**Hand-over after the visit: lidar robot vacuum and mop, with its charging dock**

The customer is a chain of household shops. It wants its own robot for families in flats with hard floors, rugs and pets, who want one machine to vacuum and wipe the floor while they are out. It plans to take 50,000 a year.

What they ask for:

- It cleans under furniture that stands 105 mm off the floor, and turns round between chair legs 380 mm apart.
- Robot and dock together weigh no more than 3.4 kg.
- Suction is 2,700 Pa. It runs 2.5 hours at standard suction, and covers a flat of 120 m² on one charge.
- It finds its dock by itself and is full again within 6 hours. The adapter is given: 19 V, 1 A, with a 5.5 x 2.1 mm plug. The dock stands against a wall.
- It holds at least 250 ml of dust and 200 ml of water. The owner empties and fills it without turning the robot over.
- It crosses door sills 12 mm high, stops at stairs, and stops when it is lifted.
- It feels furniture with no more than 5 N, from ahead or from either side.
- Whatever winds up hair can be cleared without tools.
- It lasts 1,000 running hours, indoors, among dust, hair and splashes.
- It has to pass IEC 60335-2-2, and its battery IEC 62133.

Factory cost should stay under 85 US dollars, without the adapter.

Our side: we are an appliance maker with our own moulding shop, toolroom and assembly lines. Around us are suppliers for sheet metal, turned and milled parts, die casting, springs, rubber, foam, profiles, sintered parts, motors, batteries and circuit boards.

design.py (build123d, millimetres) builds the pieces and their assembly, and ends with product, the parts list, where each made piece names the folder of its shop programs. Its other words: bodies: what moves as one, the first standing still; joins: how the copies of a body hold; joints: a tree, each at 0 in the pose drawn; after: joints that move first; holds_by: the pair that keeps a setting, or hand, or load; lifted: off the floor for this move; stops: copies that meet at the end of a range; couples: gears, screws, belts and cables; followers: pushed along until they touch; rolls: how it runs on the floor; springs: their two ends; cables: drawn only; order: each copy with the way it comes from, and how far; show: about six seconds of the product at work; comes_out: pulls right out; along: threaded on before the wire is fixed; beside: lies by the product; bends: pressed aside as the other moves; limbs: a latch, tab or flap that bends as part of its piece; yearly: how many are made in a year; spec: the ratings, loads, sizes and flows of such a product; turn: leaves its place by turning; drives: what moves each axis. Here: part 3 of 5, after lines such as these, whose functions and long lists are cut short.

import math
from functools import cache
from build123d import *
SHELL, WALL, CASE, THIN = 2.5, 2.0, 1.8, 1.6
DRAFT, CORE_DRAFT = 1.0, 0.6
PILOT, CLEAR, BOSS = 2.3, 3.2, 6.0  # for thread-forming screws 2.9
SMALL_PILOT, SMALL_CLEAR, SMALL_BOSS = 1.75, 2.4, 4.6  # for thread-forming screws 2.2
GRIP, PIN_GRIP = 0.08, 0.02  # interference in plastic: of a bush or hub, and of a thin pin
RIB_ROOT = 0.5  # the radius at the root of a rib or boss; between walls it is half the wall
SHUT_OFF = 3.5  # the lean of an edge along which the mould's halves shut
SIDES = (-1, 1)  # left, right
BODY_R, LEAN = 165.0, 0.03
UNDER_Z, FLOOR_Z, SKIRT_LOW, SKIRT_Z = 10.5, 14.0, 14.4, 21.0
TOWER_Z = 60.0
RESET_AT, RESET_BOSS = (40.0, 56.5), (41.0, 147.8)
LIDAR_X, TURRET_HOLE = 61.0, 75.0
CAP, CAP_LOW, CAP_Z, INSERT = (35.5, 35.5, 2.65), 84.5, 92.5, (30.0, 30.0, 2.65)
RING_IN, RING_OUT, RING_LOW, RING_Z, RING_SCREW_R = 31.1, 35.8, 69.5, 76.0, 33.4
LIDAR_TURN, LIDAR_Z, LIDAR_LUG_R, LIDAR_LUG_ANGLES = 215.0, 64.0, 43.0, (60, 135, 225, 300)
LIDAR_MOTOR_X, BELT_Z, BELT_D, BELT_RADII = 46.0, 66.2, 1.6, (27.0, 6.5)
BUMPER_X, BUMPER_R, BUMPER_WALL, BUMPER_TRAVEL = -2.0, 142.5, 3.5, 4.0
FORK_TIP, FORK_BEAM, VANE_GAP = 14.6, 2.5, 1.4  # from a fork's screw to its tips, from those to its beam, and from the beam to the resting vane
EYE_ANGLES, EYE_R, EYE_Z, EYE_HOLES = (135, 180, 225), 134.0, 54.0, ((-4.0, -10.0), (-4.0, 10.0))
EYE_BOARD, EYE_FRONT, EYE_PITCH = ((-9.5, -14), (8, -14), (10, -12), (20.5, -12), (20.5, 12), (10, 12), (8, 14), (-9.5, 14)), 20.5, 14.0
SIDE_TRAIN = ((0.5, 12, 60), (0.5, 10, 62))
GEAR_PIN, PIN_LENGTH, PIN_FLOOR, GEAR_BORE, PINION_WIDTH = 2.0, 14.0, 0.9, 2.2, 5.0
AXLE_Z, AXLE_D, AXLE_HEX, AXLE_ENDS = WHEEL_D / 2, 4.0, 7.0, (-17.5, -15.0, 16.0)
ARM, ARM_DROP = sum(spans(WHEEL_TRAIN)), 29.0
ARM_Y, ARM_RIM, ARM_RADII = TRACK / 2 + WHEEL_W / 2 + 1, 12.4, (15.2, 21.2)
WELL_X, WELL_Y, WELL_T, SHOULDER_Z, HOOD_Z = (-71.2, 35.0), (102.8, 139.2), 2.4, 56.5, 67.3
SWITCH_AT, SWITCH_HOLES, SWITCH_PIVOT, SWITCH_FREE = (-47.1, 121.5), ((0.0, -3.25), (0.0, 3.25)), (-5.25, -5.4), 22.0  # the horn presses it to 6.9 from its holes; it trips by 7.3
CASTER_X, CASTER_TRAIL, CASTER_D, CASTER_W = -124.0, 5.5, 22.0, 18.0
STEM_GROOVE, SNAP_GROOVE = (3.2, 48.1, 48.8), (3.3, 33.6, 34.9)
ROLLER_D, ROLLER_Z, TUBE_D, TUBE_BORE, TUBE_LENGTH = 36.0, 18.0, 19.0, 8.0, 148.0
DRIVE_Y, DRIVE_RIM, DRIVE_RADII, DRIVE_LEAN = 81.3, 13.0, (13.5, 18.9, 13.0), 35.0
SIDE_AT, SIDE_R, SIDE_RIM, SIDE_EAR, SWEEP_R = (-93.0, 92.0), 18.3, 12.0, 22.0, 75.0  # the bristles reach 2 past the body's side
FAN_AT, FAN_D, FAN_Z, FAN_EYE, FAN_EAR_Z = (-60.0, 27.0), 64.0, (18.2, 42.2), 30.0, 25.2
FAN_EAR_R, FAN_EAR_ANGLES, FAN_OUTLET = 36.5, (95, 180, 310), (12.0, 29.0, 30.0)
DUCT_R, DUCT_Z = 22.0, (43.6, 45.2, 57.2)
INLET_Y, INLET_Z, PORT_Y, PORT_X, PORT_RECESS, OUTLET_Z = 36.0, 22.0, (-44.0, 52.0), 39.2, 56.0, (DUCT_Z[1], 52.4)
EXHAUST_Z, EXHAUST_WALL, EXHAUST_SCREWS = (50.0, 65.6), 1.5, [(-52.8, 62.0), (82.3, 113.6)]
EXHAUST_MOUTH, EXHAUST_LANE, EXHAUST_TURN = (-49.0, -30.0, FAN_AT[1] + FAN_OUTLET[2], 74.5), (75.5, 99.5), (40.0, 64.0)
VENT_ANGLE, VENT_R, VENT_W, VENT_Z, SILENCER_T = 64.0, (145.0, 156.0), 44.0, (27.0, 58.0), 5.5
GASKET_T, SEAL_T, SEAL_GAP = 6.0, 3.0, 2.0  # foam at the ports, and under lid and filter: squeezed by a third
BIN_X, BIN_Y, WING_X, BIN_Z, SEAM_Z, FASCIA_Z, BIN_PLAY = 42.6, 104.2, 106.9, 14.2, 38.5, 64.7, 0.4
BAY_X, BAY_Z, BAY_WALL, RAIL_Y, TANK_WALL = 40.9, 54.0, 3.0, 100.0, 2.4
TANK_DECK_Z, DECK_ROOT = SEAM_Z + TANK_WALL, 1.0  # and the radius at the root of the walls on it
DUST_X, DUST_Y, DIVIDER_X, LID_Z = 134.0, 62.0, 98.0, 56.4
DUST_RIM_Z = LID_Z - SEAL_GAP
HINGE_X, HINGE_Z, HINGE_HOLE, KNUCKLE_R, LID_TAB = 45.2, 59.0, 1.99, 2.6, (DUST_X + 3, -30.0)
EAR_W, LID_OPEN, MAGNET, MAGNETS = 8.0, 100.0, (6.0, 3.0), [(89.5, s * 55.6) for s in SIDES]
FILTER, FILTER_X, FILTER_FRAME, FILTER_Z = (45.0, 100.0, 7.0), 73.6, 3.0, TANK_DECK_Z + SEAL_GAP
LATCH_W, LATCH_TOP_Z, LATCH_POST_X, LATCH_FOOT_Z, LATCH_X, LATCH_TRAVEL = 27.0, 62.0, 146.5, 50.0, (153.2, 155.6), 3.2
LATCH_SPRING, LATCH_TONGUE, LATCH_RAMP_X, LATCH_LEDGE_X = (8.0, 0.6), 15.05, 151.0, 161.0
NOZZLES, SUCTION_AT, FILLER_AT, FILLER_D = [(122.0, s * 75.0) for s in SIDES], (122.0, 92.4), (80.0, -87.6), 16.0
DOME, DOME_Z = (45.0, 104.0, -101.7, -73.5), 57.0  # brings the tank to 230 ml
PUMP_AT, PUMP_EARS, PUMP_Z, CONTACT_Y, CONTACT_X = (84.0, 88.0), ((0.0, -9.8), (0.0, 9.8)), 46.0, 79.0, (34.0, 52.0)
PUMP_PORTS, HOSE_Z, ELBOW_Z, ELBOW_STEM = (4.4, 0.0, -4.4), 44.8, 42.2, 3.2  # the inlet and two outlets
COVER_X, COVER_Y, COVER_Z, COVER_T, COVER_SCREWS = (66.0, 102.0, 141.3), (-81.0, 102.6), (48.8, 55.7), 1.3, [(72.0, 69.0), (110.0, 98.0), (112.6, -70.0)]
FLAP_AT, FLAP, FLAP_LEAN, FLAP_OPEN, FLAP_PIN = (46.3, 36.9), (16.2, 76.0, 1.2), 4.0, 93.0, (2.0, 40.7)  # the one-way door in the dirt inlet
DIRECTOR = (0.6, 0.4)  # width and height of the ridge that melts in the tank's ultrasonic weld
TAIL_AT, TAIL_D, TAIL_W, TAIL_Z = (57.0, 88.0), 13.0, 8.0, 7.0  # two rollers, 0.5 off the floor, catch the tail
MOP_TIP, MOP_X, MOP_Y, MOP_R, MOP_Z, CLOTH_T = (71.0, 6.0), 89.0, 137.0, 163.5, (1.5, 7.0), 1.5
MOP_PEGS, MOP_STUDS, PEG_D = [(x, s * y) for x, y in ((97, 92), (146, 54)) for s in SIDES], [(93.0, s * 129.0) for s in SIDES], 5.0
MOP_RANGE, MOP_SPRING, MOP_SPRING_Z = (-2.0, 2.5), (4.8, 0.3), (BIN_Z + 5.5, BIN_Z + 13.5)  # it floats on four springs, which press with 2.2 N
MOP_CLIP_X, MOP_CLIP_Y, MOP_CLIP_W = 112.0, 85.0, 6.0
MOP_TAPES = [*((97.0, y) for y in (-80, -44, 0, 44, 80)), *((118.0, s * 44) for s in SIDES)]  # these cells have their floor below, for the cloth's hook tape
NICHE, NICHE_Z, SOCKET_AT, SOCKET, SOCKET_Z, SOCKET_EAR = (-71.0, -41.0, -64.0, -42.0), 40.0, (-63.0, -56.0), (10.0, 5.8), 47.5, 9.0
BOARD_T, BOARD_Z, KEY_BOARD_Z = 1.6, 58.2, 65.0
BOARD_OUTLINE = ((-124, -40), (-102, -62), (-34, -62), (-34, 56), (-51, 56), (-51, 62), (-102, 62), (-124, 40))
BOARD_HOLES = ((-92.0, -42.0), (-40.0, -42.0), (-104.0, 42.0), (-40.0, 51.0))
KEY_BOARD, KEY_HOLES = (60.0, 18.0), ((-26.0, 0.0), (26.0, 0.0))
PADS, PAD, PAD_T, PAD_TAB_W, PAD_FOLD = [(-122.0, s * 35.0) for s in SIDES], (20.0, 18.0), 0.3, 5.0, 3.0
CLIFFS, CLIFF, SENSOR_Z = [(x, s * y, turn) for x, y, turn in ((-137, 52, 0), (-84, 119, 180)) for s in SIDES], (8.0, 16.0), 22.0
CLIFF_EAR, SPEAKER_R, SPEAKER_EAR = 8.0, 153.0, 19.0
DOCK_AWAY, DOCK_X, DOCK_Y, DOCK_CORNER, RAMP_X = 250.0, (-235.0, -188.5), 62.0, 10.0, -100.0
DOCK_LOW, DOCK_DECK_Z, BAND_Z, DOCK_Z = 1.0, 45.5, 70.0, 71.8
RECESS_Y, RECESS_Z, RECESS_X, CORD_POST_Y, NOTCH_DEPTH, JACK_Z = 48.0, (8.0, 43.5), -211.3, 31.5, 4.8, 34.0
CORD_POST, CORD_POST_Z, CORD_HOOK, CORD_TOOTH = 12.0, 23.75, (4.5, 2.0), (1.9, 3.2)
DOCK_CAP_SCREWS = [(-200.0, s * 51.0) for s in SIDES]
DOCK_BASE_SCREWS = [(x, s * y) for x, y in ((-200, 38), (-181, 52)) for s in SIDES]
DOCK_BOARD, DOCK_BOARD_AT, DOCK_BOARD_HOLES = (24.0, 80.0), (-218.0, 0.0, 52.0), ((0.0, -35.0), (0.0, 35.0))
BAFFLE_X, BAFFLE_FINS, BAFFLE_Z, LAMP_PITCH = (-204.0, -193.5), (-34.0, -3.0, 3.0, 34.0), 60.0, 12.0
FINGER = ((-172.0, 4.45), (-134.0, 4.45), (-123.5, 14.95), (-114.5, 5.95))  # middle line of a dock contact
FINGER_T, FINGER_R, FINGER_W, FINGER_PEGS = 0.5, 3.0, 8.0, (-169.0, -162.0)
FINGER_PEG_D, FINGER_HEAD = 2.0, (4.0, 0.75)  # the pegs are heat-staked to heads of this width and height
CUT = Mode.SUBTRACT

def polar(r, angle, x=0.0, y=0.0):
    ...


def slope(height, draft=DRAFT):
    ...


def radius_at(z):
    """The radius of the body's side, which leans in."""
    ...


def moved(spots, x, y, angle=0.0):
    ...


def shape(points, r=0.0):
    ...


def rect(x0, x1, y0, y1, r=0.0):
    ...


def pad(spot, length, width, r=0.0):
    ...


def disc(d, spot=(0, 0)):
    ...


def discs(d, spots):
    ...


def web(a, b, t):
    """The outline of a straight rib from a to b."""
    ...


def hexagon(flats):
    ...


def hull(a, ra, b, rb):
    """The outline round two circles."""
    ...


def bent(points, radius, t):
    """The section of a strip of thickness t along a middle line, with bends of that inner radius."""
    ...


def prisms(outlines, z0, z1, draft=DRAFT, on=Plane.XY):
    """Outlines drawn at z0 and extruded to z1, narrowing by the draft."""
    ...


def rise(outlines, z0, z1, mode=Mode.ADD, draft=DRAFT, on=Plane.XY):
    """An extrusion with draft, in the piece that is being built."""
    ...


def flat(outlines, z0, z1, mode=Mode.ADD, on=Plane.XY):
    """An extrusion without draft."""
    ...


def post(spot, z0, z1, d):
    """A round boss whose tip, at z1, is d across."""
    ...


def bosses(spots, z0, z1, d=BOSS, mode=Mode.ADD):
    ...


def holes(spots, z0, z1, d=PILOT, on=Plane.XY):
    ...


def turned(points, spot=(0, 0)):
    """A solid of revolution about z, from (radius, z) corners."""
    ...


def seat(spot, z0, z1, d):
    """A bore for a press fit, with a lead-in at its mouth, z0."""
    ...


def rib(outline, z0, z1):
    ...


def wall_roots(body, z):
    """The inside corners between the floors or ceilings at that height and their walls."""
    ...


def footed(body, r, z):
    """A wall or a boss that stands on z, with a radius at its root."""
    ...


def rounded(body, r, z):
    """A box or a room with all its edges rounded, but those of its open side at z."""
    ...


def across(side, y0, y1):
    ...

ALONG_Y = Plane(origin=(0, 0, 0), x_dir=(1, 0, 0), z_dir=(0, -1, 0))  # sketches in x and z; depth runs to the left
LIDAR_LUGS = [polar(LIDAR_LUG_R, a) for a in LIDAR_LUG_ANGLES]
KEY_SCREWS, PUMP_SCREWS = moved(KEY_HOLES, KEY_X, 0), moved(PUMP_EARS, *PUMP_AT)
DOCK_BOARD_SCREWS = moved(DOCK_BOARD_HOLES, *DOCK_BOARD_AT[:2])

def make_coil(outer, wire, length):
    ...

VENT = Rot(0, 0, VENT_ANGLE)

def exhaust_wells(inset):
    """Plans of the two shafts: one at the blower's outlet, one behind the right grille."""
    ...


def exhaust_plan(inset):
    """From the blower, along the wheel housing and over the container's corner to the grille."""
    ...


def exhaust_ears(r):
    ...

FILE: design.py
def exhaust_windows():
    """Both run across the robot, as the grille's holes do."""
    x, (low, high), half = FAN_AT[0], FAN_Z, VENT_W / 2 - 3
    (back, _), (front, _) = moved([(VENT_R[1], s * half) for s in SIDES], 0, 0, VENT_ANGLE)
    return [*prisms(rect(x + FAN_OUTLET[0] + 1.5, x + FAN_OUTLET[1] - 1.5, low + 5.5, high - 1.5), 1 - EXHAUST_MOUTH[2], -EXHAUST_MOUTH[2] - 3, DRAFT, ALONG_Y),
            prisms(rect(front, back, VENT_Z[0] + 3, VENT_Z[1]), -BODY_R, -120, CORE_DRAFT, ALONG_Y)[0] & prisms(VENT * rect(VENT_R[1] - 2.4, 200, -50, 50), 0, EXHAUST_Z[1], 0)[0]]


def make_exhaust_duct():
    (floor, rim), wall, bottoms = EXHAUST_Z, EXHAUST_WALL, (FAN_Z[0] + 3.5, VENT_Z[0])
    with BuildPart() as duct:
        rise(exhaust_plan(0), rim, floor, draft=CORE_DRAFT)
        for well, bottom in zip(exhaust_wells(slope(rim - floor, CORE_DRAFT) + 0.1), bottoms):
            rise(well, floor, bottom, draft=CORE_DRAFT)
        fillet(duct.edges().filter_by(lambda edge: any(abs(edge.center().Z - bottom) < 0.01 for bottom in bottoms)), 1.5 * wall)
        flat(exhaust_ears(2.6), floor, floor + wall)
        add(rounded(prisms(exhaust_plan(wall), rim, floor + wall, CORE_DRAFT)[0], wall / 2, rim), mode=CUT)
        for well, bottom in zip(exhaust_wells(wall + 0.3), bottoms):
            add(rounded(prisms(well, floor + 2 * wall, bottom + wall, CORE_DRAFT)[0], wall / 2, floor + 2 * wall), mode=CUT)
        add(exhaust_windows(), mode=CUT)
        flat(discs(SMALL_CLEAR, EXHAUST_SCREWS), floor, floor + wall, CUT)
    return duct.part


def make_exhaust_lid():
    with BuildPart() as lid:
        flat(exhaust_plan(0), EXHAUST_Z[1], EXHAUST_Z[1] + EXHAUST_WALL)
        tongue = exhaust_plan(EXHAUST_WALL + 0.15)
        flat(tongue.fillet_2d(EXHAUST_WALL / 2, tongue.vertices()) - exhaust_plan(EXHAUST_WALL + 1.15), EXHAUST_Z[1] - 1.2, EXHAUST_Z[1])
    return lid.part


def make_silencer():
    """Open-cell foam between the exhaust duct and the grille."""
    with BuildPart() as foam:
        flat(rect(1 - VENT_W / 2, VENT_W / 2 - 1, VENT_Z[0], VENT_Z[1] + 3, 2), 0, SILENCER_T)
    return foam.part


def make_fan_gasket():
    with BuildPart() as gasket:
        flat(disc(FAN_EYE + 12) - disc(FAN_EYE), 0, 2)
    return gasket.part


def outlet_window(r=0.0):
    return rect(FAN_AT[1] - DUCT_R + 2, FAN_AT[1] + DUCT_R - 2, *OUTLET_Z, r)


def port_gasket_outline():
    """Drawn in y and z: one window for the dirt, one for the clean air."""
    left, right, step, top = PORT_Y[0] + 2, PORT_Y[1] - 0.6, FAN_AT[1] - DUCT_R - 3.6, DUST_RIM_Z + 1
    outer = shape([(left, 16), (right, 16), (right, top), (step, top), (step, DUCT_Z[0]), (left, DUCT_Z[0])], 1.5)
    return outer - rect(-INLET_Y, INLET_Y, INLET_Z, SEAM_Z, 2) - outlet_window(2)


def make_port_gasket():
    with BuildPart() as gasket:
        flat(port_gasket_outline(), 0, GASKET_T)
    return gasket.part


def bin_block(inset, z, start=SEAM_Z, draft=CORE_DRAFT):
    """The container's plan, a box with two wings inside the body's circle, extruded from its seam."""
    outlines = [disc(2 * (radius_at(SEAM_Z) - inset)), rect(BIN_X + inset, 170, inset - BIN_Y, BIN_Y - inset), rect(WING_X + inset, 171, -140, 140)]
    circle, box, wings = prisms(outlines, start, z, draft)
    return circle & (box + wings)


def dust_plan(grow=0.0, x0=BIN_X + CASE):
    return rect(x0 - grow, DUST_X + grow, -DUST_Y - grow, DUST_Y + grow, 3 + grow)


def dirt_inlet():
    return prisms(rect(BIN_X - 2, BIN_X + 6, -INLET_Y, INLET_Y), SEAM_Z, INLET_Z, SHUT_OFF)[0]


def latch_window():
    return rect(-LATCH_W / 2, LATCH_W / 2, TANK_DECK_Z, LATCH_TOP_Z, 1.2)


def dome(inset=0.0):
    return rect(DOME[0] + inset, DOME[1] - inset, DOME[2] + inset, DOME[3] - inset, 5 - inset)


def clip_room(side, y0, y1, play, r=0.0):
    """A rectangle round one of the mop's clips."""
    return rect(MOP_CLIP_X - MOP_CLIP_W / 2 - play, MOP_CLIP_X + MOP_CLIP_W / 2 + play, *across(side, MOP_CLIP_Y + y0, MOP_CLIP_Y + y1), r)


def tail_fork():
    """The room of a tail roller's pin, in x and z: a bore, a slit that lets the prongs give, and a mouth narrower than the pin."""
    x, z = TAIL_AT[0], TAIL_Z
    mouth = [(x - 0.9, z), (x - 0.9, z - 0.9), (x - 1.6, z - 3), (x + 1.6, z - 3), (x + 0.9, z - 0.9), (x + 0.9, z)]
    return [disc(2.1, (x, z)), rect(x - 0.5, x + 0.5, z, BIN_Z - 1.2), shape(mouth)]


def make_tank_base():
    floor = BIN_Z + TANK_WALL
    with BuildPart() as base:
        add(bin_block(0, BIN_Z))
        dust_walls = prisms(rect(BIN_X, DUST_X + CASE, -DUST_Y - CASE, DUST_Y + CASE), SEAM_Z, floor, -CORE_DRAFT)[0]
        rooms = [(bin_block(TANK_WALL, floor) - dust_walls).solid(), *prisms(dust_plan(), SEAM_Z, floor, CORE_DRAFT)]
        add([rounded(room, TANK_WALL / 2, SEAM_Z) for room in rooms], mode=CUT)
        # Leaning seat of the inlet's flap, and a bearing for each of its pins, which the tank's top shuts
        face = lambda z: (FLAP_AT[0] - FLAP[2] / 2 - 0.02 + slope(FLAP_AT[1] - z, FLAP_LEAN), z)
        sill = shape([(BIN_X + 1, floor), face(floor), face(FLAP_AT[1] - 1.5), (BIN_X + 1, FLAP_AT[1] - 1.5)])
        add(footed(prisms(sill, -FLAP[1] / 2 - 0.6, FLAP[1] / 2 + 0.6, 0, ALONG_Y)[0], RIB_ROOT, floor))
        for s in SIDES:
            rib(rect(BIN_X + 1, FLAP_AT[0] + 2.6, *across(s, FLAP[1] / 2 + 0.4, FLAP_PIN[1] - 0.3)), floor, SEAM_Z)
            flat(hull(FLAP_AT, FLAP_PIN[0] / 2 + 0.12, (FLAP_AT[0], SEAM_Z + 1), FLAP_PIN[0] / 2 + 0.17), *across(-s, FLAP[1] / 2 - 1, FLAP_PIN[1] + 1), CUT, ALONG_Y)
            rise([pad((TAIL_AT[0], s * TAIL_AT[1] + side * (TAIL_W / 2 + 1.7)), 5.6, 2.8, 1) for side in SIDES], BIN_Z, TAIL_Z - 2.8)
            flat(tail_fork(), *across(-s, TAIL_AT[1] - 8, TAIL_AT[1] + 8), CUT, ALONG_Y)
        add(dirt_inlet(), mode=CUT)
        add([footed(post(spot, floor, SEAM_Z, 5.4), RIB_ROOT, floor) for spot in NOZZLES])
        holes(NOZZLES, BIN_Z, SEAM_Z, 2.7)
        # A blind guide for each of the mop's pegs, with a spigot that grips its spring
        add([footed(post(spot, floor, MOP_SPRING_Z[1] + THIN, PEG_D + 3.6), RIB_ROOT, floor) for spot in MOP_PEGS])
        holes(MOP_PEGS, BIN_Z, MOP_SPRING_Z[1], PEG_D + 0.6)
        bosses(MOP_PEGS, MOP_SPRING_Z[1], MOP_SPRING_Z[1] - 1.2, MOP_SPRING[0] - 2 * MOP_SPRING[1] + 0.02)
        # A dry shaft for each of the mop's clips, which hooks over the floor
        for s in SIDES:
            rib(clip_room(s, -2.6, 4.8, 2.2), floor, SEAM_Z)
            rise(clip_room(s, -1.15, 3.3, 0.7, 0.8), SEAM_Z, floor, CUT, CORE_DRAFT)
            flat(clip_room(s, -0.9, 1.5, 0.4), BIN_Z, floor, CUT)
    return base.part


def make_inlet_flap():
    """Hangs along x from its pins; the air stream lifts it, and it falls shut when the fan stops."""
    length, width, t = FLAP
    with BuildPart() as flap:
        flat(rect(0, length, -width / 2, width / 2), -t / 2, t / 2)
        flat(disc(FLAP_PIN[0] + 0.4), -width / 2, width / 2, on=ALONG_Y)
        flat(disc(FLAP_PIN[0]), -FLAP_PIN[1], FLAP_PIN[1], on=ALONG_Y)
    return flap.part


def make_tail_roller():
    r, half = TAIL_D / 2, TAIL_W / 2
    with BuildPart() as roller:
        rim = [(r, 0), (r - 0.3, half - 1), (r - 1, half), (r - 2, half), (r - 2.1, 1), (2.6, 1), (2.5, half), (HINGE_HOLE / 2, half), (HINGE_HOLE / 2, 0)]
        add(turned([*rim, *[(x, -z) for x, z in rim[-2:0:-1]]]))
    return roller.part


def directors():
    """A ridge along the middle of every wall that holds water: it melts into the seam when the halves are welded."""
    half, tip, lean = DIRECTOR[0] / 2, SEAM_Z - DIRECTOR[1], 33
    ridge = lambda outline: prisms(outline(half), SEAM_Z, tip, lean)[0] - prisms(outline(-0.04), tip, SEAM_Z, lean)[0]
    outer = bin_block(TANK_WALL / 2 - half, tip, SEAM_Z, lean) - bin_block(TANK_WALL / 2 + 0.04, SEAM_Z, tip, lean)
    dust = ridge(lambda grow: rect(BIN_X - 3, DUST_X + CASE / 2 + grow, -DUST_Y - CASE / 2 - grow, DUST_Y + CASE / 2 + grow)) & bin_block(TANK_WALL / 2, tip - 1)
    rings = [*(lambda grow, s=s: clip_room(s, -1.9 - grow, 4.05 + grow, 1.45 + grow) for s in SIDES), *(lambda grow, spot=spot: disc(3.9 + 2 * grow, spot) for spot in NOZZLES)]
    return [outer - prisms(rect(0, BIN_X + 9, 2 - DUST_Y, DUST_Y - 2), tip, SEAM_Z, 0)[0], dust, *map(ridge, rings)]


def filter_frame(inset=0.0):
    return pad((FILTER_X, 0), FILTER[0] - 2 * inset, FILTER[1] - 2 * inset, 2)


def make_tank_top():
    deck, half = TANK_DECK_Z, LATCH_W / 2
    with BuildPart() as top:
        # Rear face with its latch recess, a channel for each edge of the latch, and the seams of its wings
        face = lambda inset: turned([(0, SEAM_Z), (radius_at(SEAM_Z) - inset, SEAM_Z), (radius_at(FASCIA_Z) - inset, FASCIA_Z), (0, FASCIA_Z)])
        add(face(0) & prisms(rect(WING_X, 170, -140, 140), SEAM_Z, FASCIA_Z, CORE_DRAFT)[0])
        rise([disc(2 * radius_at(FASCIA_Z) - 4) & rect(WING_X + TANK_WALL, 170, -140, 140), rect(WING_X - 1, WING_X + 5, -BIN_Y, BIN_Y)], FASCIA_Z, SEAM_Z, CUT, CORE_DRAFT)
        add(face(0) & bin_block(0, deck))
        fillet(wall_roots(top.part, deck).filter_by(lambda edge: abs(edge.center().Y) > BIN_Y + 1 or edge.center().X > DUST_X), DECK_ROOT)
        tongue = bin_block(TANK_WALL + 0.1, SEAM_Z - 1.5) - bin_block(TANK_WALL + 1.3, SEAM_Z - 1.5)  # locates the halves for welding
        add(tongue & prisms(rect(BIN_X + 8, 170, -BIN_Y - 11, BIN_Y + 11), BIN_Z, deck, 0)[0])
        add(directors())
        for s in SIDES:
            (back, front), inner, outer = (LATCH_X[0] - 0.26, LATCH_X[1] + 0.26), half + 0.2, LATCH_TONGUE + 0.45
            channel = [(back - 2.2, inner), (back, inner), (back, outer), (front, outer), (front, inner), (161.6, inner), (161.6, inner + 1.5), (front + 1.8, inner + 1.5), (front + 1.8, outer + THIN), (back - 2.2, outer + THIN)]
            rib(shape([(x, s * y) for x, y in channel]), deck, LATCH_TOP_Z)
            add(prisms(rect(120, 140, *across(s, BIN_Y - 0.4, BIN_Y + 0.4)), SEAM_Z, FASCIA_Z, 0)[0] - face(0.3), mode=CUT)
        flat(latch_window(), 160, 170, CUT, Plane.YZ)
        # Walls round the dust opening and the filter, with the outlet to the fan
        walls = prisms(dust_plan(CASE + 0.1, BIN_X + CASE + 0.1), deck, DUST_RIM_Z, CORE_DRAFT)[0]
        add(walls)
        add(footed(walls, DECK_ROOT, deck) & prisms(rect(HINGE_X + KNUCKLE_R - 0.2, BODY_R, -BIN_Y, BIN_Y), SEAM_Z, LID_Z, 0)[0])
        rise(dust_plan(-0.1, DIVIDER_X), DUST_RIM_Z, SEAM_Z, CUT, CORE_DRAFT)
        add(rounded(prisms(rect(BIN_X + CASE, DIVIDER_X - THIN, -DUST_Y, DUST_Y, 2), DUST_RIM_Z, deck, CORE_DRAFT)[0], RIB_ROOT, DUST_RIM_Z), mode=CUT)
        flat(filter_frame(FILTER_FRAME), SEAM_Z, deck, CUT)
        fences = [*(pad((FILTER_X, s * (FILTER[1] / 2 + 1)), 20, THIN) for s in SIDES), *(rect(BIN_X + 1, FILTER_X - FILTER[0] / 2 - 0.2, y - 0.8, y + 0.8) for y in (-40, 0))]
        rise(fences, deck, FILTER_Z + 5)
        flat(outlet_window(2), BIN_X - 1, BIN_X + 3, CUT, Plane.YZ)
        # Seats of the lid's magnets
        bosses(MAGNETS, deck, LID_Z - 0.2, MAGNET[0] + 2.4)
        flat(discs(MAGNET[0] + 0.1, MAGNETS), LID_Z - 0.2 - MAGNET[1], LID_Z, CUT)
        holes(MAGNETS, LID_Z - 0.2 - MAGNET[1], deck, MAGNET[0] - 1)
        # Hinge ears, whose tips stop the open lid
        swing = [*moved([(r, LID_Z + THIN - HINGE_Z + 0.02) for r in (3.9, 7)], HINGE_X, HINGE_Z, LID_OPEN), (HINGE_X + 4, HINGE_Z + 7), (HINGE_X + 4, HINGE_Z + 2)]
        for s in SIDES:
            ear = prisms(rect(HINGE_X - KNUCKLE_R, HINGE_X + KNUCKLE_R, *across(s, DUST_Y + WALL, DUST_Y + WALL + EAR_W)), deck, FASCIA_Z - 0.3, CORE_DRAFT)[0]
            add(ear - prisms(shape(swing), -80, 80, 0, ALONG_Y)[0])
            flat(rect(HINGE_X - 1.5, HINGE_X + KNUCKLE_R - 0.3, *across(s, DUST_Y + 1, DUST_Y + 3)), deck, DUST_RIM_Z - 0.1)
        flat(disc(HINGE_HOLE, (HINGE_X, HINGE_Z)), -80, 80, CUT, ALONG_Y)
        # Water: the dome with its filler, the suction pipe, and a seat for each hose elbow
        add(footed(rounded(prisms(dome(), deck, DOME_Z)[0], 1.5 * TANK_WALL, deck), DECK_ROOT, deck))
        add(rounded(prisms(dome(TANK_WALL), SEAM_Z, DOME_Z - TANK_WALL)[0], TANK_WALL / 2, SEAM_Z), mode=CUT)
        flat(disc(FILLER_D, FILLER_AT), DOME_Z - TANK_WALL, DOME_Z, CUT)
        bosses([*NOZZLES, SUCTION_AT], deck, ELBOW_Z, ELBOW_STEM + 3.2)
        bosses([SUCTION_AT], SEAM_Z, BIN_Z + TANK_WALL + 1, 5)
        holes([SUCTION_AT], BIN_Z + TANK_WALL + 1, SEAM_Z, 2.7)
        flat(discs(2, [*NOZZLES, SUCTION_AT]), SEAM_Z, deck, CUT)
        for spot in (*NOZZLES, SUCTION_AT):
            seat(spot, ELBOW_Z, SEAM_Z + 1, ELBOW_STEM - GRIP)
        for spots, tip, d, pilot in (([(LATCH_POST_X, 0)], LATCH_FOOT_Z + WALL + 0.1, 5.8, PILOT), ([*PUMP_SCREWS, (CONTACT_X[1], CONTACT_Y)], PUMP_Z, SMALL_BOSS, SMALL_PILOT),
                                     (COVER_SCREWS, COVER_Z[0] - COVER_T, SMALL_BOSS, SMALL_PILOT)):
            bosses(spots, deck, tip, d)
            holes(spots, tip, deck - 0.5, pilot)
    return top.part


def pump_hood(inset):
    """A hood over the pump, and a low roof over the hoses, which runs behind the dust chamber to the left nozzle."""
    (front, step, back), (left, right), (low, high), deck = COVER_X, COVER_Y, COVER_Z, TANK_DECK_Z
    plan = shape([(front + inset, 0), (108 + inset, 0), (108 + inset, left + inset), (back - inset, left + inset), (back - inset, right - inset), (front + inset, right - inset)])
    roof = prisms(plan, deck, low - inset, CORE_DRAFT)[0] & prisms(disc(2 * (160.6 - inset)), deck, high, CORE_DRAFT)[0]
    hood = prisms(rect(front + inset, step - inset, 73.4 + inset, right - inset), deck, high - inset, CORE_DRAFT)[0]
    roof, hood = [rounded(body, 1.5 * COVER_T - inset, deck) for body in (roof.solid(), hood)]
    if inset:
        return roof + hood
    upper = hood & prisms(rect(0, BODY_R, 0, BODY_R), low, high, 0)[0]
    return roof + hood + (footed(upper.solid(), COVER_T / 2, low) & prisms(rect(front + 2, back, 0, right - 2), low, high, 0)[0])


def lead_notch():
    return prisms(pad((COVER_X[0], PUMP_AT[1] + 3), 5, 3), TANK_DECK_Z, TANK_DECK_Z + 3, SHUT_OFF)[0]


def cover_opening(top):
    """The dust chamber's room in the pump cover."""
    return prisms(dust_plan(CASE + 0.25 + slope(COVER_Z[0] - TANK_DECK_Z, SHUT_OFF)), TANK_DECK_Z, top, SHUT_OFF)[0]


def make_pump_cover():
    with BuildPart() as cover:
        add(pump_hood(0))
        add([pump_hood(COVER_T), lead_notch()], mode=CUT)
        add(cover_opening(COVER_Z[1]), mode=CUT)
        flat(discs(SMALL_CLEAR, COVER_SCREWS), TANK_DECK_Z, COVER_Z[1], CUT)
    return cover.part


def make_bin_lid():
    """Ribs along its edges and a bar across it carry a push on the open lid to the stop tabs; two more ribs press the filter on its seal."""
    top, edge, reach = LID_Z + THIN, DUST_Y + CASE, DUST_Y + WALL + EAR_W
    with BuildPart() as lid:
        flat([rect(HINGE_X - 1.2, DUST_X + CASE, -edge, edge, 1.5), pad(LID_TAB, 8, 20, 2), rect(HINGE_X + 4.2, HINGE_X + 11, -reach, reach)], LID_Z, top)
        for s in SIDES:
            flat(disc(2 * KNUCKLE_R, (HINGE_X, HINGE_Z)), *across(s, edge - 6, edge), on=ALONG_Y)
            rise(rect(HINGE_X + 4.2, HINGE_X + 11, *across(s, edge + 0.4, reach)), LID_Z, LID_Z - 1.8)
            rim = prisms(rect(HINGE_X + 1.8, DUST_X - 14, *across(s, edge - CASE, edge)), top, top + 4.4)[0]
            add(footed(rim, THIN / 2, top) & prisms(rect(HINGE_X, DUST_X, -edge, edge), top, top + 5, 0)[0])
            rise([rect(HINGE_X + x, HINGE_X + x + THIN, *across(s, edge - 9, reach)) for x in (6.4, 9.4)], top, top + 4.4)
        flat(disc(GEAR_BORE, (HINGE_X, HINGE_Z)), -80, 80, CUT, ALONG_Y)
        rise(rect(HINGE_X + 2, HINGE_X + 15, WALL - DUST_Y, DUST_Y - WALL), LID_Z, LID_Z - WALL, draft=15)
        rise([pad((FILTER_X, s * (FILTER[1] - FILTER_FRAME) / 2), 36, 1.3) for s in SIDES], LID_Z, FILTER_Z + FILTER[2], draft=CORE_DRAFT)
        bosses(MAGNETS, top, LID_Z + THIN / 2 + MAGNET[1], MAGNET[0] + 2.4)
        fillet(wall_roots(lid.part, LID_Z).filter_by(lambda edge: abs(edge.center().Y) < DUST_Y - 1 and edge.center().X > HINGE_X + 1), RIB_ROOT)
        flat(discs(MAGNET[0] + 0.1, MAGNETS), LID_Z + THIN / 2, top + MAGNET[1], CUT)
    return lid.part


def make_filter_gasket():
    with BuildPart() as gasket:
        flat(filter_frame() - filter_frame(FILTER_FRAME), 0, SEAL_T)
    return gasket.part


def lid_gasket_outline():
    inside = DUST_Y - 1.4
    return rect(BIN_X + 0.3, DUST_X + CASE, -DUST_Y - CASE, DUST_Y + CASE, 2) - rect(BIN_X + 3.5, DIVIDER_X - 2.4, -inside, inside, 2) - rect(DIVIDER_X + 0.8, DUST_X - 1.4, -inside, inside, 2)


def make_lid_gasket():
    with BuildPart() as gasket:
        flat(lid_gasket_outline(), 0, SEAL_T)
    return gasket.part


def make_latch():
    """A thumb slide: a bolt that runs in two channels, with a foot on the spring, a ribbed ledge and a lead-in of 42 degrees."""
    (back, front), foot, low, tip = LATCH_X, LATCH_FOOT_Z, TANK_DECK_Z + LATCH_TRAVEL, FASCIA_Z + 2.7
    ribs = [(LATCH_LEDGE_X - 0.75 * k, low + 2.3 + 0.85 * k + 0.5 * (k % 2 == 0)) for k in range(8)]
    section = shape([(front - 1, foot - 3), (front - 0.05, foot - 3), (front - 0.05, foot), (LATCH_LEDGE_X, low), *ribs, (front - 1, ribs[-1][1])])
    ledge = prisms(section.fillet_2d(RIB_ROOT, [section.vertices().sort_by_distance((front, foot, 0))[0]]), -LATCH_W / 2, LATCH_W / 2, 0, ALONG_Y)[0]
    waist = rect(130, 170, -LATCH_W / 2 + 0.2, LATCH_W / 2 - 0.2)
    with BuildPart() as latch:
        for end in (low, tip):
            rise(rect(back, front, -LATCH_TONGUE, LATCH_TONGUE), foot, end, draft=CORE_DRAFT)
        rise([rect(LATCH_RAMP_X, back + 1, y - 0.9, y + 0.9) for y in (-8, 0, 8)], foot, tip, draft=CORE_DRAFT)
        flat(shape([(LATCH_RAMP_X, tip - 3.5), (front - 0.7, tip), (LATCH_RAMP_X, tip)]), -20, 20, CUT, ALONG_Y)
        tee = (rect(LATCH_POST_X - 5, back + 1, foot, foot + WALL) + rect(back + 0.05, back + 1, foot - WALL, foot + 2 * WALL)).face()
        flat(tee.fillet_2d(WALL / 2, [corner for corner in tee.vertices() if corner.X < front - 2 and corner.X > back and foot - 1 < corner.Y < foot + WALL + 1]), -10, 10, on=ALONG_Y)
        add(ledge & (prisms(waist, foot, 70, CORE_DRAFT)[0] + prisms(waist, foot, 40, CORE_DRAFT)[0]))
        flat(disc(6.4, (LATCH_POST_X, 0)), foot, foot + WALL, CUT)
    return latch.part


def make_latch_spring():
    return make_coil(*LATCH_SPRING, LATCH_FOOT_Z - TANK_DECK_Z)


def make_mop_spring():
    return make_coil(*MOP_SPRING, MOP_SPRING_Z[1] - MOP_SPRING_Z[0])


def make_fill_plug():
    """Its bead snaps under the dome; a pinhole lets air in as the pump draws."""
    r = FILLER_D / 2
    with BuildPart() as plug:
        add(turned([(0, 0), (r - 1.6, 0), (r - 1.6, -5), (r - 0.3, -5), (r + 0.5, -TANK_WALL - 0.5), (r + 0.15, -TANK_WALL), (r + 0.15, 0), (r + 2.5, 0), (r + 2.5, 1.8), (0, 1.8)]))
        flat(rect(r, r + 10, -4, 4, 2), 0.6, 1.8)
        flat(disc(0.6), 0, 1.8, CUT)
    return plug.part


def mop_plan(inset=0.0):
    return (disc(2 * (MOP_R - inset)) & rect(MOP_X + inset, 170, inset - MOP_Y, MOP_Y - inset)).face()


def mop_ski(thick):
    """The thin leading edge, which turns up to ride over sills and rugs."""
    (x, z), low = MOP_TIP, MOP_Z[0]
    upper = [(MOP_X + 1, MOP_Z[1]), (MOP_X - 0.5, MOP_Z[1]), (MOP_X - 3.5, low + 2.4), (x, z + 1.3)] if thick else [(MOP_X + 1, 0), (x - z, 0)]
    return prisms(shape([(x, z), (MOP_X + 1, low), *upper]), -BODY_R, BODY_R, 0, ALONG_Y)[0]


def clip_taper(side, y0, y1, top):
    """A block over one of the mop's clips, whose sides lean as the clip's do."""
    return prisms(clip_room(side, y0, y1, 0.5), MOP_Z[0], top, SHUT_OFF)[0]


def clip_blade(side):
    """The way of the mould's steel, up through the plate, to the barb of a clip."""
    top = BIN_Z + TANK_WALL - MOP_RANGE[0] + 0.55
    return clip_taper(side, 0, 3.7, top) & prisms(clip_room(side, 1.2, 4, 1), MOP_Z[0], top, 0)[0]


def make_mop_plate():
    (low, top), shoulder = MOP_Z, BIN_Z - MOP_RANGE[1]
    with BuildPart() as plate:
        rise(mop_plan(), low, top, draft=3)
        add(mop_ski(True) & prisms(rect(MOP_TIP[0], MOP_X + 6, 0.3 - MOP_Y, MOP_Y - 0.3, 3), low, top + 1, 1)[0])
        ribs = [*(pad((x, 0), 1.1, 2 * MOP_R) for x in (105, 132)), *(pad((0, y), 2 * MOP_R, 1.1) for y in (-105, -66, -22, 22, 66, 105))]
        cells = [cell.fillet_2d(THIN, cell.vertices()) for cell in (mop_plan(CASE + 0.1) - ribs).faces()]
        lands = [cell for cell in cells if any(cell.is_inside((*spot, 0)) for spot in MOP_TAPES)]
        add([rounded(pocket, THIN / 2, low) for pocket in prisms([cell for cell in cells if cell not in lands], low, top - THIN)], mode=CUT)
        add([rounded(pocket, THIN / 2, top) for pocket in prisms(lands, top, low + THIN)], mode=CUT)
        bosses(MOP_PEGS[:2], low + THIN, shoulder, 7.6)
        bosses(MOP_PEGS[2:], top, shoulder, 7.6)
        bosses(MOP_PEGS, shoulder, MOP_SPRING_Z[0], PEG_D - 0.1)
        bosses(MOP_STUDS, top, UNDER_Z - 0.4, 6)
        holes(MOP_PEGS, low, shoulder - 1.5, 4.6)
        holes(MOP_PEGS, shoulder - 1.5, MOP_SPRING_Z[0] - 1.5, 2.2)
        holes(MOP_STUDS, low, UNDER_Z - 2, 3)
        flat(discs(8, NOZZLES), low, top, CUT)
        # Two clips end its drop; their barbs slope both ways, so that a pull frees the plate
        barb = BIN_Z + TANK_WALL - MOP_RANGE[0] - 0.05
        clip = [(-0.7, top - THIN), (1.2, top - THIN), (1.35, barb), (2.25, barb + 0.4), (2.25, barb + 0.8), (1.15, barb + 3.4), (0.35, barb + 3.4)]
        for s in SIDES:
            add(clip_blade(s), mode=CUT)
            add(prisms(shape([(s * (MOP_CLIP_Y + y), z) for y, z in clip]), MOP_X, MOP_R, 0, Plane.YZ)[0] & clip_taper(s, -3, 5, barb + 4))
    return plate.part


def make_mop_cloth():
    with BuildPart() as cloth:
        flat(mop_plan(1), MOP_Z[0] - CLOTH_T, MOP_Z[0])
    return cloth.part


# Dock
def dock_plan(inset=0.0, front=DOCK_X[1]):
    return rect(DOCK_X[0] + inset, front - inset, inset - DOCK_Y, DOCK_Y - inset, DOCK_CORNER - inset)


def caster_lane(grow=0.0):
    return rect(CASTER_X - 17 - grow, RAMP_X + 20, -21 - grow, 21 + grow, 6 + grow)


def ramp(inset):
    root = DOCK_X[1] - 0.4 - inset
    with BuildPart() as wedge:
        with BuildSketch(ALONG_Y):
            with BuildLine():
                cove = ThreePointArc((root, 19 - inset), (root + 2.5 + 0.3 * inset, 13.2 - inset), (root + 8.5 + inset, 10.6 - inset))
                Polyline(cove @ 1, (-112, 5.6 - inset), (RAMP_X + 1, 3 - inset), (RAMP_X + 1, -inset), (DOCK_X[0] + 20, -inset), (DOCK_X[0] + 20, 19 - inset), cove @ 0)
            make_face()
        extrude(amount=DOCK_Y + 1, both=True)
        rise((dock_plan(inset, RAMP_X) - caster_lane(inset)).face(), DOCK_LOW - inset, 20, Mode.INTERSECT)
    return wedge.part


def cord_recess():
    return rect(-RECESS_Y, RECESS_Y, *RECESS_Z, 4)


def cord_notches():
    """Drawn in x and z: the cord is pushed in over a tooth."""
    back, (thick, high), top = DOCK_X[0], CORD_TOOTH, RECESS_Z[1]
    return shape([(back - 1, top), (back - 1, top - 4.5 + high), (back + 1 + thick, top - 4.5 + high), (back + 1 + thick, top - 4.5), (back + 2 + NOTCH_DEPTH, top - 4.5), (back + 2 + NOTCH_DEPTH, top)])


def hook_shafts():
    """The way of the mould's steel, down through the deck, to the back of each post's hook."""
    tip = DOCK_X[0] + 2.5 + CORD_HOOK[1]
    return [prisms(rect(tip, RECESS_X, *across(s, CORD_POST_Y + CORD_POST / 2 - 0.25, CORD_POST_Y + CORD_POST / 2 + CORD_HOOK[0] + 0.3)), CORD_POST_Z - 3, DOCK_DECK_Z + 2, -CORE_DRAFT)[0] for s in SIDES]

def make_dock_body():
    ceiling = DOCK_DECK_Z - CASE
    with BuildPart() as dock:
        rise(dock_plan(), DOCK_LOW, DOCK_DECK_Z)
        add(ramp(0))
        alcove = prisms(rect(DOCK_X[0], RECESS_X + 2.3, -RECESS_Y - 2.3, RECESS_Y + 2.3), ceiling, RECESS_Z[0] - CASE)[0]
        add(rounded(prisms(dock_plan(CASE), DOCK_LOW, ceiling)[0] - alcove, CASE / 2, DOCK_LOW), mode=CUT)
        add(rounded(ramp(CASE).solid(), CASE / 2, DOCK_LOW - CASE) - alcove, mode=CUT)
        # Cord recess with two winding posts, notches for the cord, and the hole for the socket
        add(Plane.YZ * rounded(prisms(cord_recess(), DOCK_X[0], RECESS_X, CORE_DRAFT)[0], CASE / 2, DOCK_X[0]), mode=CUT)
        for s in SIDES:
            flat(cord_notches(), *across(s, RECESS_Y - 6, DOCK_Y + 2), CUT, ALONG_Y)
            post, tip = (s * CORD_POST_Y, CORD_POST_Z), DOCK_X[0] + 2.5
            section = pad(post, CORD_POST, CORD_POST, 3) - disc(CORD_POST - 4, post) - pad((post[0] - 6 * s, post[1]), 8, 14)  # flat behind its hook
            rise(section.face(), RECESS_X, tip, draft=CORE_DRAFT, on=Plane.YZ)
            flat(hull((post[0] + s * 6.9, post[1]), 2.6, (post[0] + s * (CORD_POST / 2 + CORD_HOOK[0] - 2.4), post[1]), 2.4) - disc(CORD_POST - 3.4, post), tip, tip + CORD_HOOK[1], on=Plane.YZ)
        add(hook_shafts(), mode=CUT)
        flat(disc(8.2, (0, JACK_Z)), RECESS_X, RECESS_X + 4, CUT, Plane.YZ)
        # Deck: lip for the band, bosses for the board, holes for screws, baffle and lead
        flat(dock_plan(2.9) - dock_plan(4), DOCK_DECK_Z, DOCK_DECK_Z + 1.5)
        bosses(DOCK_BOARD_SCREWS, DOCK_DECK_Z, DOCK_BOARD_AT[2], SMALL_BOSS)
        holes(DOCK_BOARD_SCREWS, DOCK_BOARD_AT[2], DOCK_DECK_Z - 0.4, SMALL_PILOT)
        flat([*discs(CLEAR, DOCK_CAP_SCREWS), *discs(2.5, BAFFLE_PEGS), disc(8, (-203.5, -42))], ceiling, DOCK_DECK_Z, CUT)
        # Bosses for the base, windows and clamps for the contacts
        for spots, top in ((DOCK_BASE_SCREWS[:2], ceiling), (DOCK_BASE_SCREWS[2:], 9.6)):
            bosses(spots, top, DOCK_LOW + 3.4, SMALL_BOSS)
            holes(spots, DOCK_LOW + 3.4, min(top + 0.4, 24), SMALL_PILOT)
        flat([rect(FINGER[1][0] - 1, FINGER[3][0] + 2, y - FINGER_W / 2 - 0.6, y + FINGER_W / 2 + 0.6, 1) for _, y in PADS], DOCK_LOW, 12, CUT)
        rise([pad((sum(FINGER_PEGS) / 2, y), 1.6, FINGER_W + 2) for _, y in PADS], 8.5, FINGER[0][1] + FINGER_T / 2)
    return dock.part


BAFFLE_PEGS = [(sum(BAFFLE_X) / 2, y) for y in (BAFFLE_FINS[0], BAFFLE_FINS[-1])]


def make_dock_base(staked=True):
    top, seat = DOCK_LOW + 1.5, FINGER[0][1] - FINGER_T / 2
    pegs, (head_d, head_h), neck = [(x, y) for x in FINGER_PEGS for _, y in PADS], FINGER_HEAD, seat + FINGER_T
    with BuildPart() as base:
        flat((dock_plan(CASE + 0.2, RAMP_X - 7) - caster_lane(CASE + 0.2)).face(), DOCK_LOW, top)
        flat([rect(FINGER[1][0] - 16, FINGER[3][0] + 2, y - FINGER_W / 2 - 1, y + FINGER_W / 2 + 1, 1) for _, y in PADS], DOCK_LOW, top, CUT)  # room for the pressed contacts
        flat(discs(7.4, DOCK_BASE_SCREWS), top, DOCK_LOW + 3.4)
        flat(discs(4.8, DOCK_BASE_SCREWS), DOCK_LOW, DOCK_LOW + 2, CUT)
        flat(discs(SMALL_CLEAR, DOCK_BASE_SCREWS), DOCK_LOW, DOCK_LOW + 4, CUT)
        flat([pad((sum(FINGER_PEGS) / 2, y), 12, FINGER_W) for _, y in PADS], top, seat)
        flat(discs(FINGER_PEG_D, pegs), seat, neck)
        if staked:
            flat(discs(head_d, pegs), neck, neck + head_h)
        else:
            flat(discs(FINGER_PEG_D, pegs), neck, neck + head_h * (head_d / FINGER_PEG_D) ** 2)
    return base.part


def make_dock_band():
    with BuildPart() as ring:
        rise(dock_plan(0.7), DOCK_DECK_Z, BAND_Z, draft=CORE_DRAFT)
        rise(dock_plan(2.7), DOCK_DECK_Z, BAND_Z, CUT, CORE_DRAFT)
    return ring.part


def make_dock_cap():
    with BuildPart() as cap:
        flat(dock_plan(0.9), BAND_Z, DOCK_Z)
        fillet(cap.faces().sort_by(Axis.Z)[-1].edges(), 0.6)
        flat(dock_plan(3.15) - dock_plan(4.2), BAND_Z - 2, BAND_Z)
        bosses(DOCK_CAP_SCREWS, BAND_Z, DOCK_DECK_Z, 5.8)
        holes(DOCK_CAP_SCREWS, DOCK_DECK_Z, BAND_Z - 1)
    return cap.part


def make_baffle():
    """Parts the three infrared lamps: a narrow beam in the middle, a wide one at each side."""
    with BuildPart() as baffle:
        flat(rect(*BAFFLE_X, BAFFLE_FINS[0] - 1.5, BAFFLE_FINS[-1] + 1.5), BAFFLE_Z - THIN, BAFFLE_Z)
        rise([rect(*BAFFLE_X, y - w / 2, y + w / 2) for y, w in zip(BAFFLE_FINS, (3, 1.6, 1.6, 3))], BAFFLE_Z - THIN, DOCK_DECK_Z, draft=CORE_DRAFT)
        flat(discs(2.4, BAFFLE_PEGS), DOCK_DECK_Z - CASE, DOCK_DECK_Z)
    return baffle.part


def make_dock_contact():
    """It stands free until the robot docks and presses it down by 3.6, with 1.3 N."""
    with BuildPart() as contact:
        flat(bent(FINGER, FINGER_R, FINGER_T), -FINGER_W / 2, FINGER_W / 2, on=ALONG_Y)
        flat(discs(2.2, [(x, 0) for x in FINGER_PEGS]), 0, 8, CUT)
    return contact.part


# Circuit boards
def make_board(outline, screws):
    with BuildPart() as board:
        flat(outline, 0, BOARD_T)
        flat(discs(SMALL_CLEAR, screws), 0, BOARD_T, CUT)
    return board.part


def make_main_board():
    return make_board(shape(BOARD_OUTLINE), BOARD_HOLES)


def make_key_board():
    return make_board(pad((0, 0), *KEY_BOARD), KEY_HOLES)


def make_eye_board():
    return make_board(shape(EYE_BOARD), EYE_HOLES)


def make_dock_board():
    return make_board(pad((0, 0), *DOCK_BOARD), DOCK_BOARD_HOLES)


# Bought parts
@cache
def make_screw(d, length, head, height, point=True):
    """A pan head screw with a cross recess; one for plastics has a point."""
    tip = [(0.1 * d, -length), (d / 2, 0.8 * d - length)] if point else [(0.38 * d, -length), (d / 2, 0.12 * d - length)]
    with BuildPart() as screw:
        add(turned([(0, -length), *tip, (d / 2, 0), (head / 2, 0), (head / 2, 0.55 * height), (0.62 * d, height), (0, height)]))
        flat([pad((0, 0), d, 0.22 * d), pad((0, 0), 0.22 * d, d)], 0.4 * height, height, CUT)
    return screw.part


def make_tapping(d, length):
    return make_screw(d, length, *{2.9: (5.5, 2.4), 2.2: (4.2, 1.8), 2: (3.8, 1.6)}[d])


def make_ring(bore, outside, length):
    with BuildPart() as ring:
        flat(disc(outside) - disc(bore), 0, length)
    return ring.part


def make_flanged_bush(bore, outside, length, flange):
    with BuildPart() as bush:
        add(turned([(bore / 2, 0), (flange / 2, 0), (flange / 2, 1), (outside / 2, 1), (outside / 2, length - 0.2), (outside / 2 - 0.2, length), (bore / 2, length)]))
    return bush.part


def make_dowel(d, length):
    with BuildPart() as dowel:
        flat(disc(d), 0, length)
        chamfer(dowel.edges().filter_by(GeomType.CIRCLE), 0.2)
    return dowel.part


def make_e_clip():
    with BuildPart() as clip:
        flat(disc(7) - disc(STEM_GROOVE[0]) - shape([(0, -1.35), (5, -2.4), (5, 2.4), (0, 1.35)]), 0, 0.6)
    return clip.part


def make_motor(d, length, nose, shaft, pitch, thread):
    """A can motor behind its front face at z = 0, with two tapped holes and two solder tags."""
    with BuildPart() as motor:
        flat(disc(d), -length, 0)
        fillet(motor.edges().filter_by(GeomType.CIRCLE), 0.8)
        flat(disc(nose), 0, 1.6)
        flat([pad((s * (d / 2 - 3), 0), 0.5, 2) for s in SIDES], -length - 1.5, -length)
        flat(discs(thread, [(0, s * pitch / 2) for s in SIDES]), -4, 0, CUT)
        flat(disc(shaft + 0.06), -length, 2, CUT)
    return motor.part


def make_rotor(shaft, back, front, magnet=0.0):
    with BuildPart() as rotor:
        flat(disc(shaft), -back, front)
        chamfer(rotor.faces().sort_by(Axis.Z)[-1].edges(), 0.2)
        if magnet:
            flat(disc(magnet), -back, 2.5 - back)
    return rotor.part


def make_encoder():
    with BuildPart() as encoder:
        flat(disc(23) - disc(5), -32.3, -30.8)
        flat([pad((s * 9.2, 0), 0.7, 2.2) for s in SIDES], -32.3, -30.8, CUT)
        flat([pad((0, 8.6), 9, 3.4), pad((-3, -8), 3, 1.6), pad((3, -8), 3, 1.6)], -35.5, -32.3)
    return encoder.part


def make_blower():
    """Scroll, inlet eye on top, outlet to the right, three ears."""
    low, high = FAN_Z
    with BuildPart() as blower:
        flat([disc(FAN_D), rect(*FAN_OUTLET[:2], 0, FAN_OUTLET[2])], low + 4, high)
        flat(disc(38), low, low + 4)
        flat([hull(polar(FAN_EAR_R, a), 3.4, polar(FAN_D / 2 - 2, a), 4.5) for a in FAN_EAR_ANGLES], FAN_EAR_Z, FAN_EAR_Z + WALL)
        flat([disc(FAN_D - 3), rect(FAN_OUTLET[0] + 1.5, FAN_OUTLET[1] - 1.5, 0, FAN_OUTLET[2] + 1)], low + 5.5, high - 1.5, CUT)
        flat([disc(FAN_EYE), *discs(CLEAR, [polar(FAN_EAR_R, a) for a in FAN_EAR_ANGLES])], low + 6, high, CUT)
        flat(disc(3.06), low + 1, low + 6, CUT)
    return blower.part


def make_impeller():
    low, high = FAN_Z
    with BuildPart() as impeller:
        flat(disc(3), low + 1.1, low + 7)
        flat(disc(52), low + 6.5, low + 8)
        add(turned([(0, low + 8), (9, low + 8), (4, low + 16), (0, low + 17)]))
        flat([Rot(0, 0, a) * shape([(12, 0), (13, -0.5), (24.4, 8), (23.8, 9)]) for a in range(0, 360, 40)], low + 8, high - 4)
        flat(disc(52) - disc(FAN_EYE - 1), high - 4, high - 2.6)
    return impeller.part


def make_lidar_base():
    with BuildPart() as base:
        flat([disc(64), hull((0, 0), 22, (LIDAR_MOTOR_X, 0), 13), *(hull((0, 0), 14, spot, 4) for spot in LIDAR_LUGS)], LIDAR_Z - 2.5, LIDAR_Z)
        flat(disc(50), LIDAR_Z - 5, LIDAR_Z - 2.5)
        flat(disc(25), LIDAR_Z, LIDAR_Z + 7)
        flat([*discs(CLEAR, LIDAR_LUGS), disc(6.6, (LIDAR_MOTOR_X, 0))], LIDAR_Z - 2.5, LIDAR_Z, CUT)
    return base.part


def groove(r):
    return Pos(0, 0, BELT_Z) * Solid.make_torus(r, BELT_D / 2)


def make_lidar_head():
    r = BELT_RADII[0]
    with BuildPart() as head:
        add(turned([(12.53, LIDAR_Z + 0.3), (r, LIDAR_Z + 0.3), (r, RING_LOW), (r + 2, RING_LOW + 1), (r + 2, CAP_LOW + 2.5), (r + 0.5, CAP_LOW + 3.8), (0, CAP_LOW + 3.8), (0, LIDAR_Z + 7.05), (12.53, LIDAR_Z + 7.05)]))
        add(groove(r), mode=CUT)
        flat([disc(6, (-11, 80.3)), disc(7, (9, 80.3))], -22, -30, CUT, Plane.YZ)
    return head.part


def make_lidar_motor():
    with BuildPart() as motor:
        flat(disc(24.4), LIDAR_Z - 14.8, LIDAR_Z - 2.5)
        flat(disc(6.4), LIDAR_Z - 2.5, LIDAR_Z - 0.8)
        flat(disc(2.06), LIDAR_Z - 13, LIDAR_Z, CUT)
    return motor.part


def make_lidar_pulley():
    with BuildPart() as pulley:
        flat(disc(2 * BELT_RADII[1]), BELT_Z - 1.6, BELT_Z + 1.6)
        add(groove(BELT_RADII[1]), mode=CUT)
        flat(disc(2), LIDAR_Z - 12.95, BELT_Z)
    return pulley.part


def make_lidar_belt():
    path = Pos(0, 0, BELT_Z) * hull((0, 0), BELT_RADII[0], (LIDAR_MOTOR_X, 0), BELT_RADII[1]).outer_wire()
    with BuildPart() as belt:
        sweep(Plane(path @ 0, z_dir=path % 0) * disc(BELT_D - 0.04), path)
    return belt.part


def make_battery():
    """Four cells, two over two, in a shrink sleeve, with the protection board on one end."""
    cells = [(y * 9.3, 18.6 + z * 9.3) for y in SIDES for z in SIDES]
    with BuildPart() as pack:
        flat([*discs(18.8, cells), pad((0, 18.6), 35, 18.6), pad((0, 18.6), 18.6, 35)], -33.5, 32, on=Plane.YZ)
        flat(pad((0, 18.6), 30, 28, 4), -35.3, 35.3, on=Plane.YZ)
    return pack.part


def make_drop_switch():
    """A subminiature microswitch lying on its side."""
    with BuildPart() as switch:
        flat([rect(-5, 1.5, -6.4, 6.4), disc(1.6, SWITCH_PIVOT)], 0, 5.8)
        flat(disc(1.7, SWITCH_PIVOT), 1.17, 4.63, CUT)
        flat([rect(1.5, 4.5, y - 0.25, y + 0.25) for y in (-5, 0, 5)], 2.4, 3.4)
        flat(discs(2.1, SWITCH_HOLES), 0, 5.8, CUT)
    return switch.part


def make_switch_lever():
    with BuildPart() as lever:
        tip = polar(12.8, 90 + SWITCH_FREE, *SWITCH_PIVOT)
        flat([disc(1.2, SWITCH_PIVOT), web(SWITCH_PIVOT, tip, 0.3), disc(1.7, polar(0.75, 180 + SWITCH_FREE, *tip))], 1.2, 4.6)
    return lever.part


def eared(outline, z0, z1, screws, seat):
    """The body of a small unit, with ears that lie on bosses of that height."""
    flat(outline, z0, z1)
    flat([hull(spot, 2.6, tuple(Vertex(*spot, z0).distance_to_with_closest_points(Pos(0, 0, z0) * outline)[2])[:2], 2.4) for spot in screws], seat, seat + 1.5)
    flat(discs(SMALL_CLEAR, screws), seat, seat + 1.5, CUT)


def make_cliff_sensor():
    with BuildPart() as sensor:
        eared(pad((0, 0), *CLIFF, 1), UNDER_Z + 2, SENSOR_Z + 4, [(CLIFF_EAR, 0)], SENSOR_Z)
        flat(discs(4.5, [(0, s * 3.8) for s in SIDES]), UNDER_Z + 2, UNDER_Z + 4, CUT)
    return sensor.part


def make_pack_socket():
    with BuildPart() as socket:
        eared(pad((0, 0), *SOCKET), NICHE_Z - 4, SOCKET_Z + 1.5, [(SOCKET_EAR, 0)], SOCKET_Z)
        flat(pad((0, 0), SOCKET[0] - 1.6, SOCKET[1] - 1.6), NICHE_Z - 4, NICHE_Z + 2, CUT)
    return socket.part


def make_bumper_fork():
    with BuildPart() as fork:
        eared(rect(-FORK_TIP, -3, -3, 3), FLOOR_Z + 0.5, SENSOR_Z + 2.5, [(0, 0)], SENSOR_Z)
        flat(rect(-15, -8, -4, 4), SKIRT_Z - WALL - 0.7, SKIRT_Z + 0.7, CUT)
    return fork.part


def make_speaker():
    with BuildPart() as speaker:
        eared(pad((0, 0), 9, 31, 2), SENSOR_Z, SENSOR_Z + 26, [(0, s * SPEAKER_EAR) for s in SIDES], SENSOR_Z)
        flat(pad((0, SENSOR_Z + 14), 26, 18, 8), 3.5, 5, CUT, Plane.YZ)
    return speaker.part


def make_reset_key():
    with BuildPart() as key:
        eared(rect(-4, 2.5, 3, 6.5), RESET_AT[1] - 3.5, TOWER_Z, [(0, 0)], TOWER_Z - 1.5)
        flat(disc(3, (RESET_AT[0] - RESET_BOSS[0], RESET_AT[1])), -8, -6.5, on=ALONG_Y)
    return key.part


def barb(length):
    """A tail for 2 x 4 tube."""
    return turned([(0, 0), (1.25, 0), (1.25, length - 2.4), (1.6, length - 2.4), (1.05, length), (0, length)])


def make_pump():
    with BuildPart() as pump:
        eared(pad((0, 0), 30, 13, 2), TANK_DECK_Z + 0.2, TANK_DECK_Z + 13, PUMP_EARS, PUMP_Z)
        add([Pos(15, y, HOSE_Z) * Rot(0, 90, 0) * barb(5) for y in PUMP_PORTS])
    return pump.part


def make_elbow():
    with BuildPart() as elbow:
        flat(disc(ELBOW_STEM), SEAM_Z + 1.2, ELBOW_Z)
        flat(disc(5), ELBOW_Z, HOSE_Z + 2.2)
        add(Pos(2, 0, HOSE_Z) * Rot(0, 90, 0) * barb(5))
        flat(disc(1.6), SEAM_Z, HOSE_Z + 0.8, CUT)
        flat(disc(1.4, (0, HOSE_Z)), 0, 8, CUT, Plane.YZ)
    return elbow.part


def make_bay_contacts():
    """Two sprung pins that feed the pump."""
    with BuildPart() as pins:
        eared(rect(3, 7, -6, 6), TANK_DECK_Z, TANK_DECK_Z + 7, [(0, 0)], TANK_DECK_Z)
        flat(discs(1.6, [(s * 3, TANK_DECK_Z + 4) for s in SIDES]), 7, BIN_X + 0.4 - CONTACT_X[0], on=Plane.YZ)
    return pins.part


def make_tank_contacts():
    with BuildPart() as plates:
        eared(rect(BIN_X + 0.4 - CONTACT_X[1], -3, -6, 6), TANK_DECK_Z + 0.2, PUMP_Z + 1.5, [(0, 0)], PUMP_Z)
    return plates.part


def make_filter():
    with BuildPart() as element:
        flat(pad((0, 0), *FILTER[:2], 2) - pad((0, 0), FILTER[0] - 2 * FILTER_FRAME, FILTER[1] - 2 * FILTER_FRAME), 0, FILTER[2])
        folds = [(k * (FILTER[1] - 5) / 30 - (FILTER[1] - 5) / 2, 1 + (FILTER[2] - 2.6) * (k % 2)) for k in range(31)]
        flat(shape([*folds, *[(y, z + 0.9) for y, z in folds[::-1]]]), 2 - FILTER[0] / 2, FILTER[0] / 2 - 2, on=Plane.YZ)
    return element.part


def make_jack():
    with BuildPart() as jack:
        add(turned([(0, -13), (3.25, -13), (3.25, -8), (4, -8), (4, 0), (5, 0), (5, 2), (2.8, 2), (2.8, -7), (1, -7), (1, 0.5), (0, 0.5)]))
    return jack.part


def make_jack_nut():
    with BuildPart() as nut:
        flat(hexagon(13) - disc(8), 0, 4)
    return nut.part


def make_foot():
    with BuildPart() as foot:
        flat(disc(10), 0, DOCK_LOW)
    return foot.part


# Frames in which the modules are built
FLIP = Rot(180, 0, 0)
ARMS = [Plane(origin=(-ARM, s * ARM_Y, AXLE_Z), x_dir=(1, 0, 0), z_dir=(0, s, 0)).location for s in SIDES]
AXLES = [arm * Pos(ARM, 0, 0) for arm in ARMS]
ROLLER = Plane(origin=(0, 0, ROLLER_Z), x_dir=(0, 0, 1), z_dir=(0, -1, 0)).location
DRIVE, IDLE_END = ROLLER * Pos(0, 0, DRIVE_Y) * Rot(0, 0, -DRIVE_LEAN), ROLLER * FLIP
CORE = ROLLER * Rot(0, 0, -DRIVE_LEAN)
STRIPS = [CORE * Rot(0, 0, a) * Rot(-90, 0, 0) for a in (0, 180, 90, 270)]
SIDE_DRIVES = [Pos(SIDE_AT[0], s * SIDE_AT[1], FLOOR_Z) * Rot(0, 0, -90 * s) for s in SIDES]
BRUSH_TURN = -3 * 360 / SIDE_TRAIN[1][2]  # the arms are parked under the body
BRUSHES = [Pos(SIDE_AT[0], s * SIDE_AT[1]) * Rot(0, 0, s * BRUSH_TURN - 90 * (s > 0)) for s in SIDES]
SWITCHES = [Pos(SWITCH_AT[0], -SWITCH_AT[1], SHOULDER_Z + 5.8) * FLIP, Pos(*SWITCH_AT, SHOULDER_Z)]
BUMPER, CASTER = Pos(BUMPER_X, 0, 0), Pos(CASTER_X, 0, 0)
CASTER_AXLE = Pos(CASTER_X + CASTER_TRAIL, 0, CASTER_D / 2) * Rot(90, 0, 0)
TURRET = Pos(LIDAR_X, 0, 0)
LIDAR = TURRET * Rot(0, 0, LIDAR_TURN)
PORTS = Pos(PORT_X, 0, FLOOR_Z) * Rot(0, -CORE_DRAFT, 0) * Pos(0, 0, -FLOOR_Z) * Plane.YZ.location
BOOT = Pos(PORT_X - BAY_WALL, 0, FLOOR_Z) * Rot(0, CORE_DRAFT, 0) * Pos(0, 0, -FLOOR_Z) * Plane.YZ.location
SILENCER = VENT * Pos(VENT_R[1] - 0.05, 0, EXHAUST_Z[1]) * Rot(0, CORE_DRAFT, 0) * Pos(0, 0, -EXHAUST_Z[1]) * Plane.YZ.location
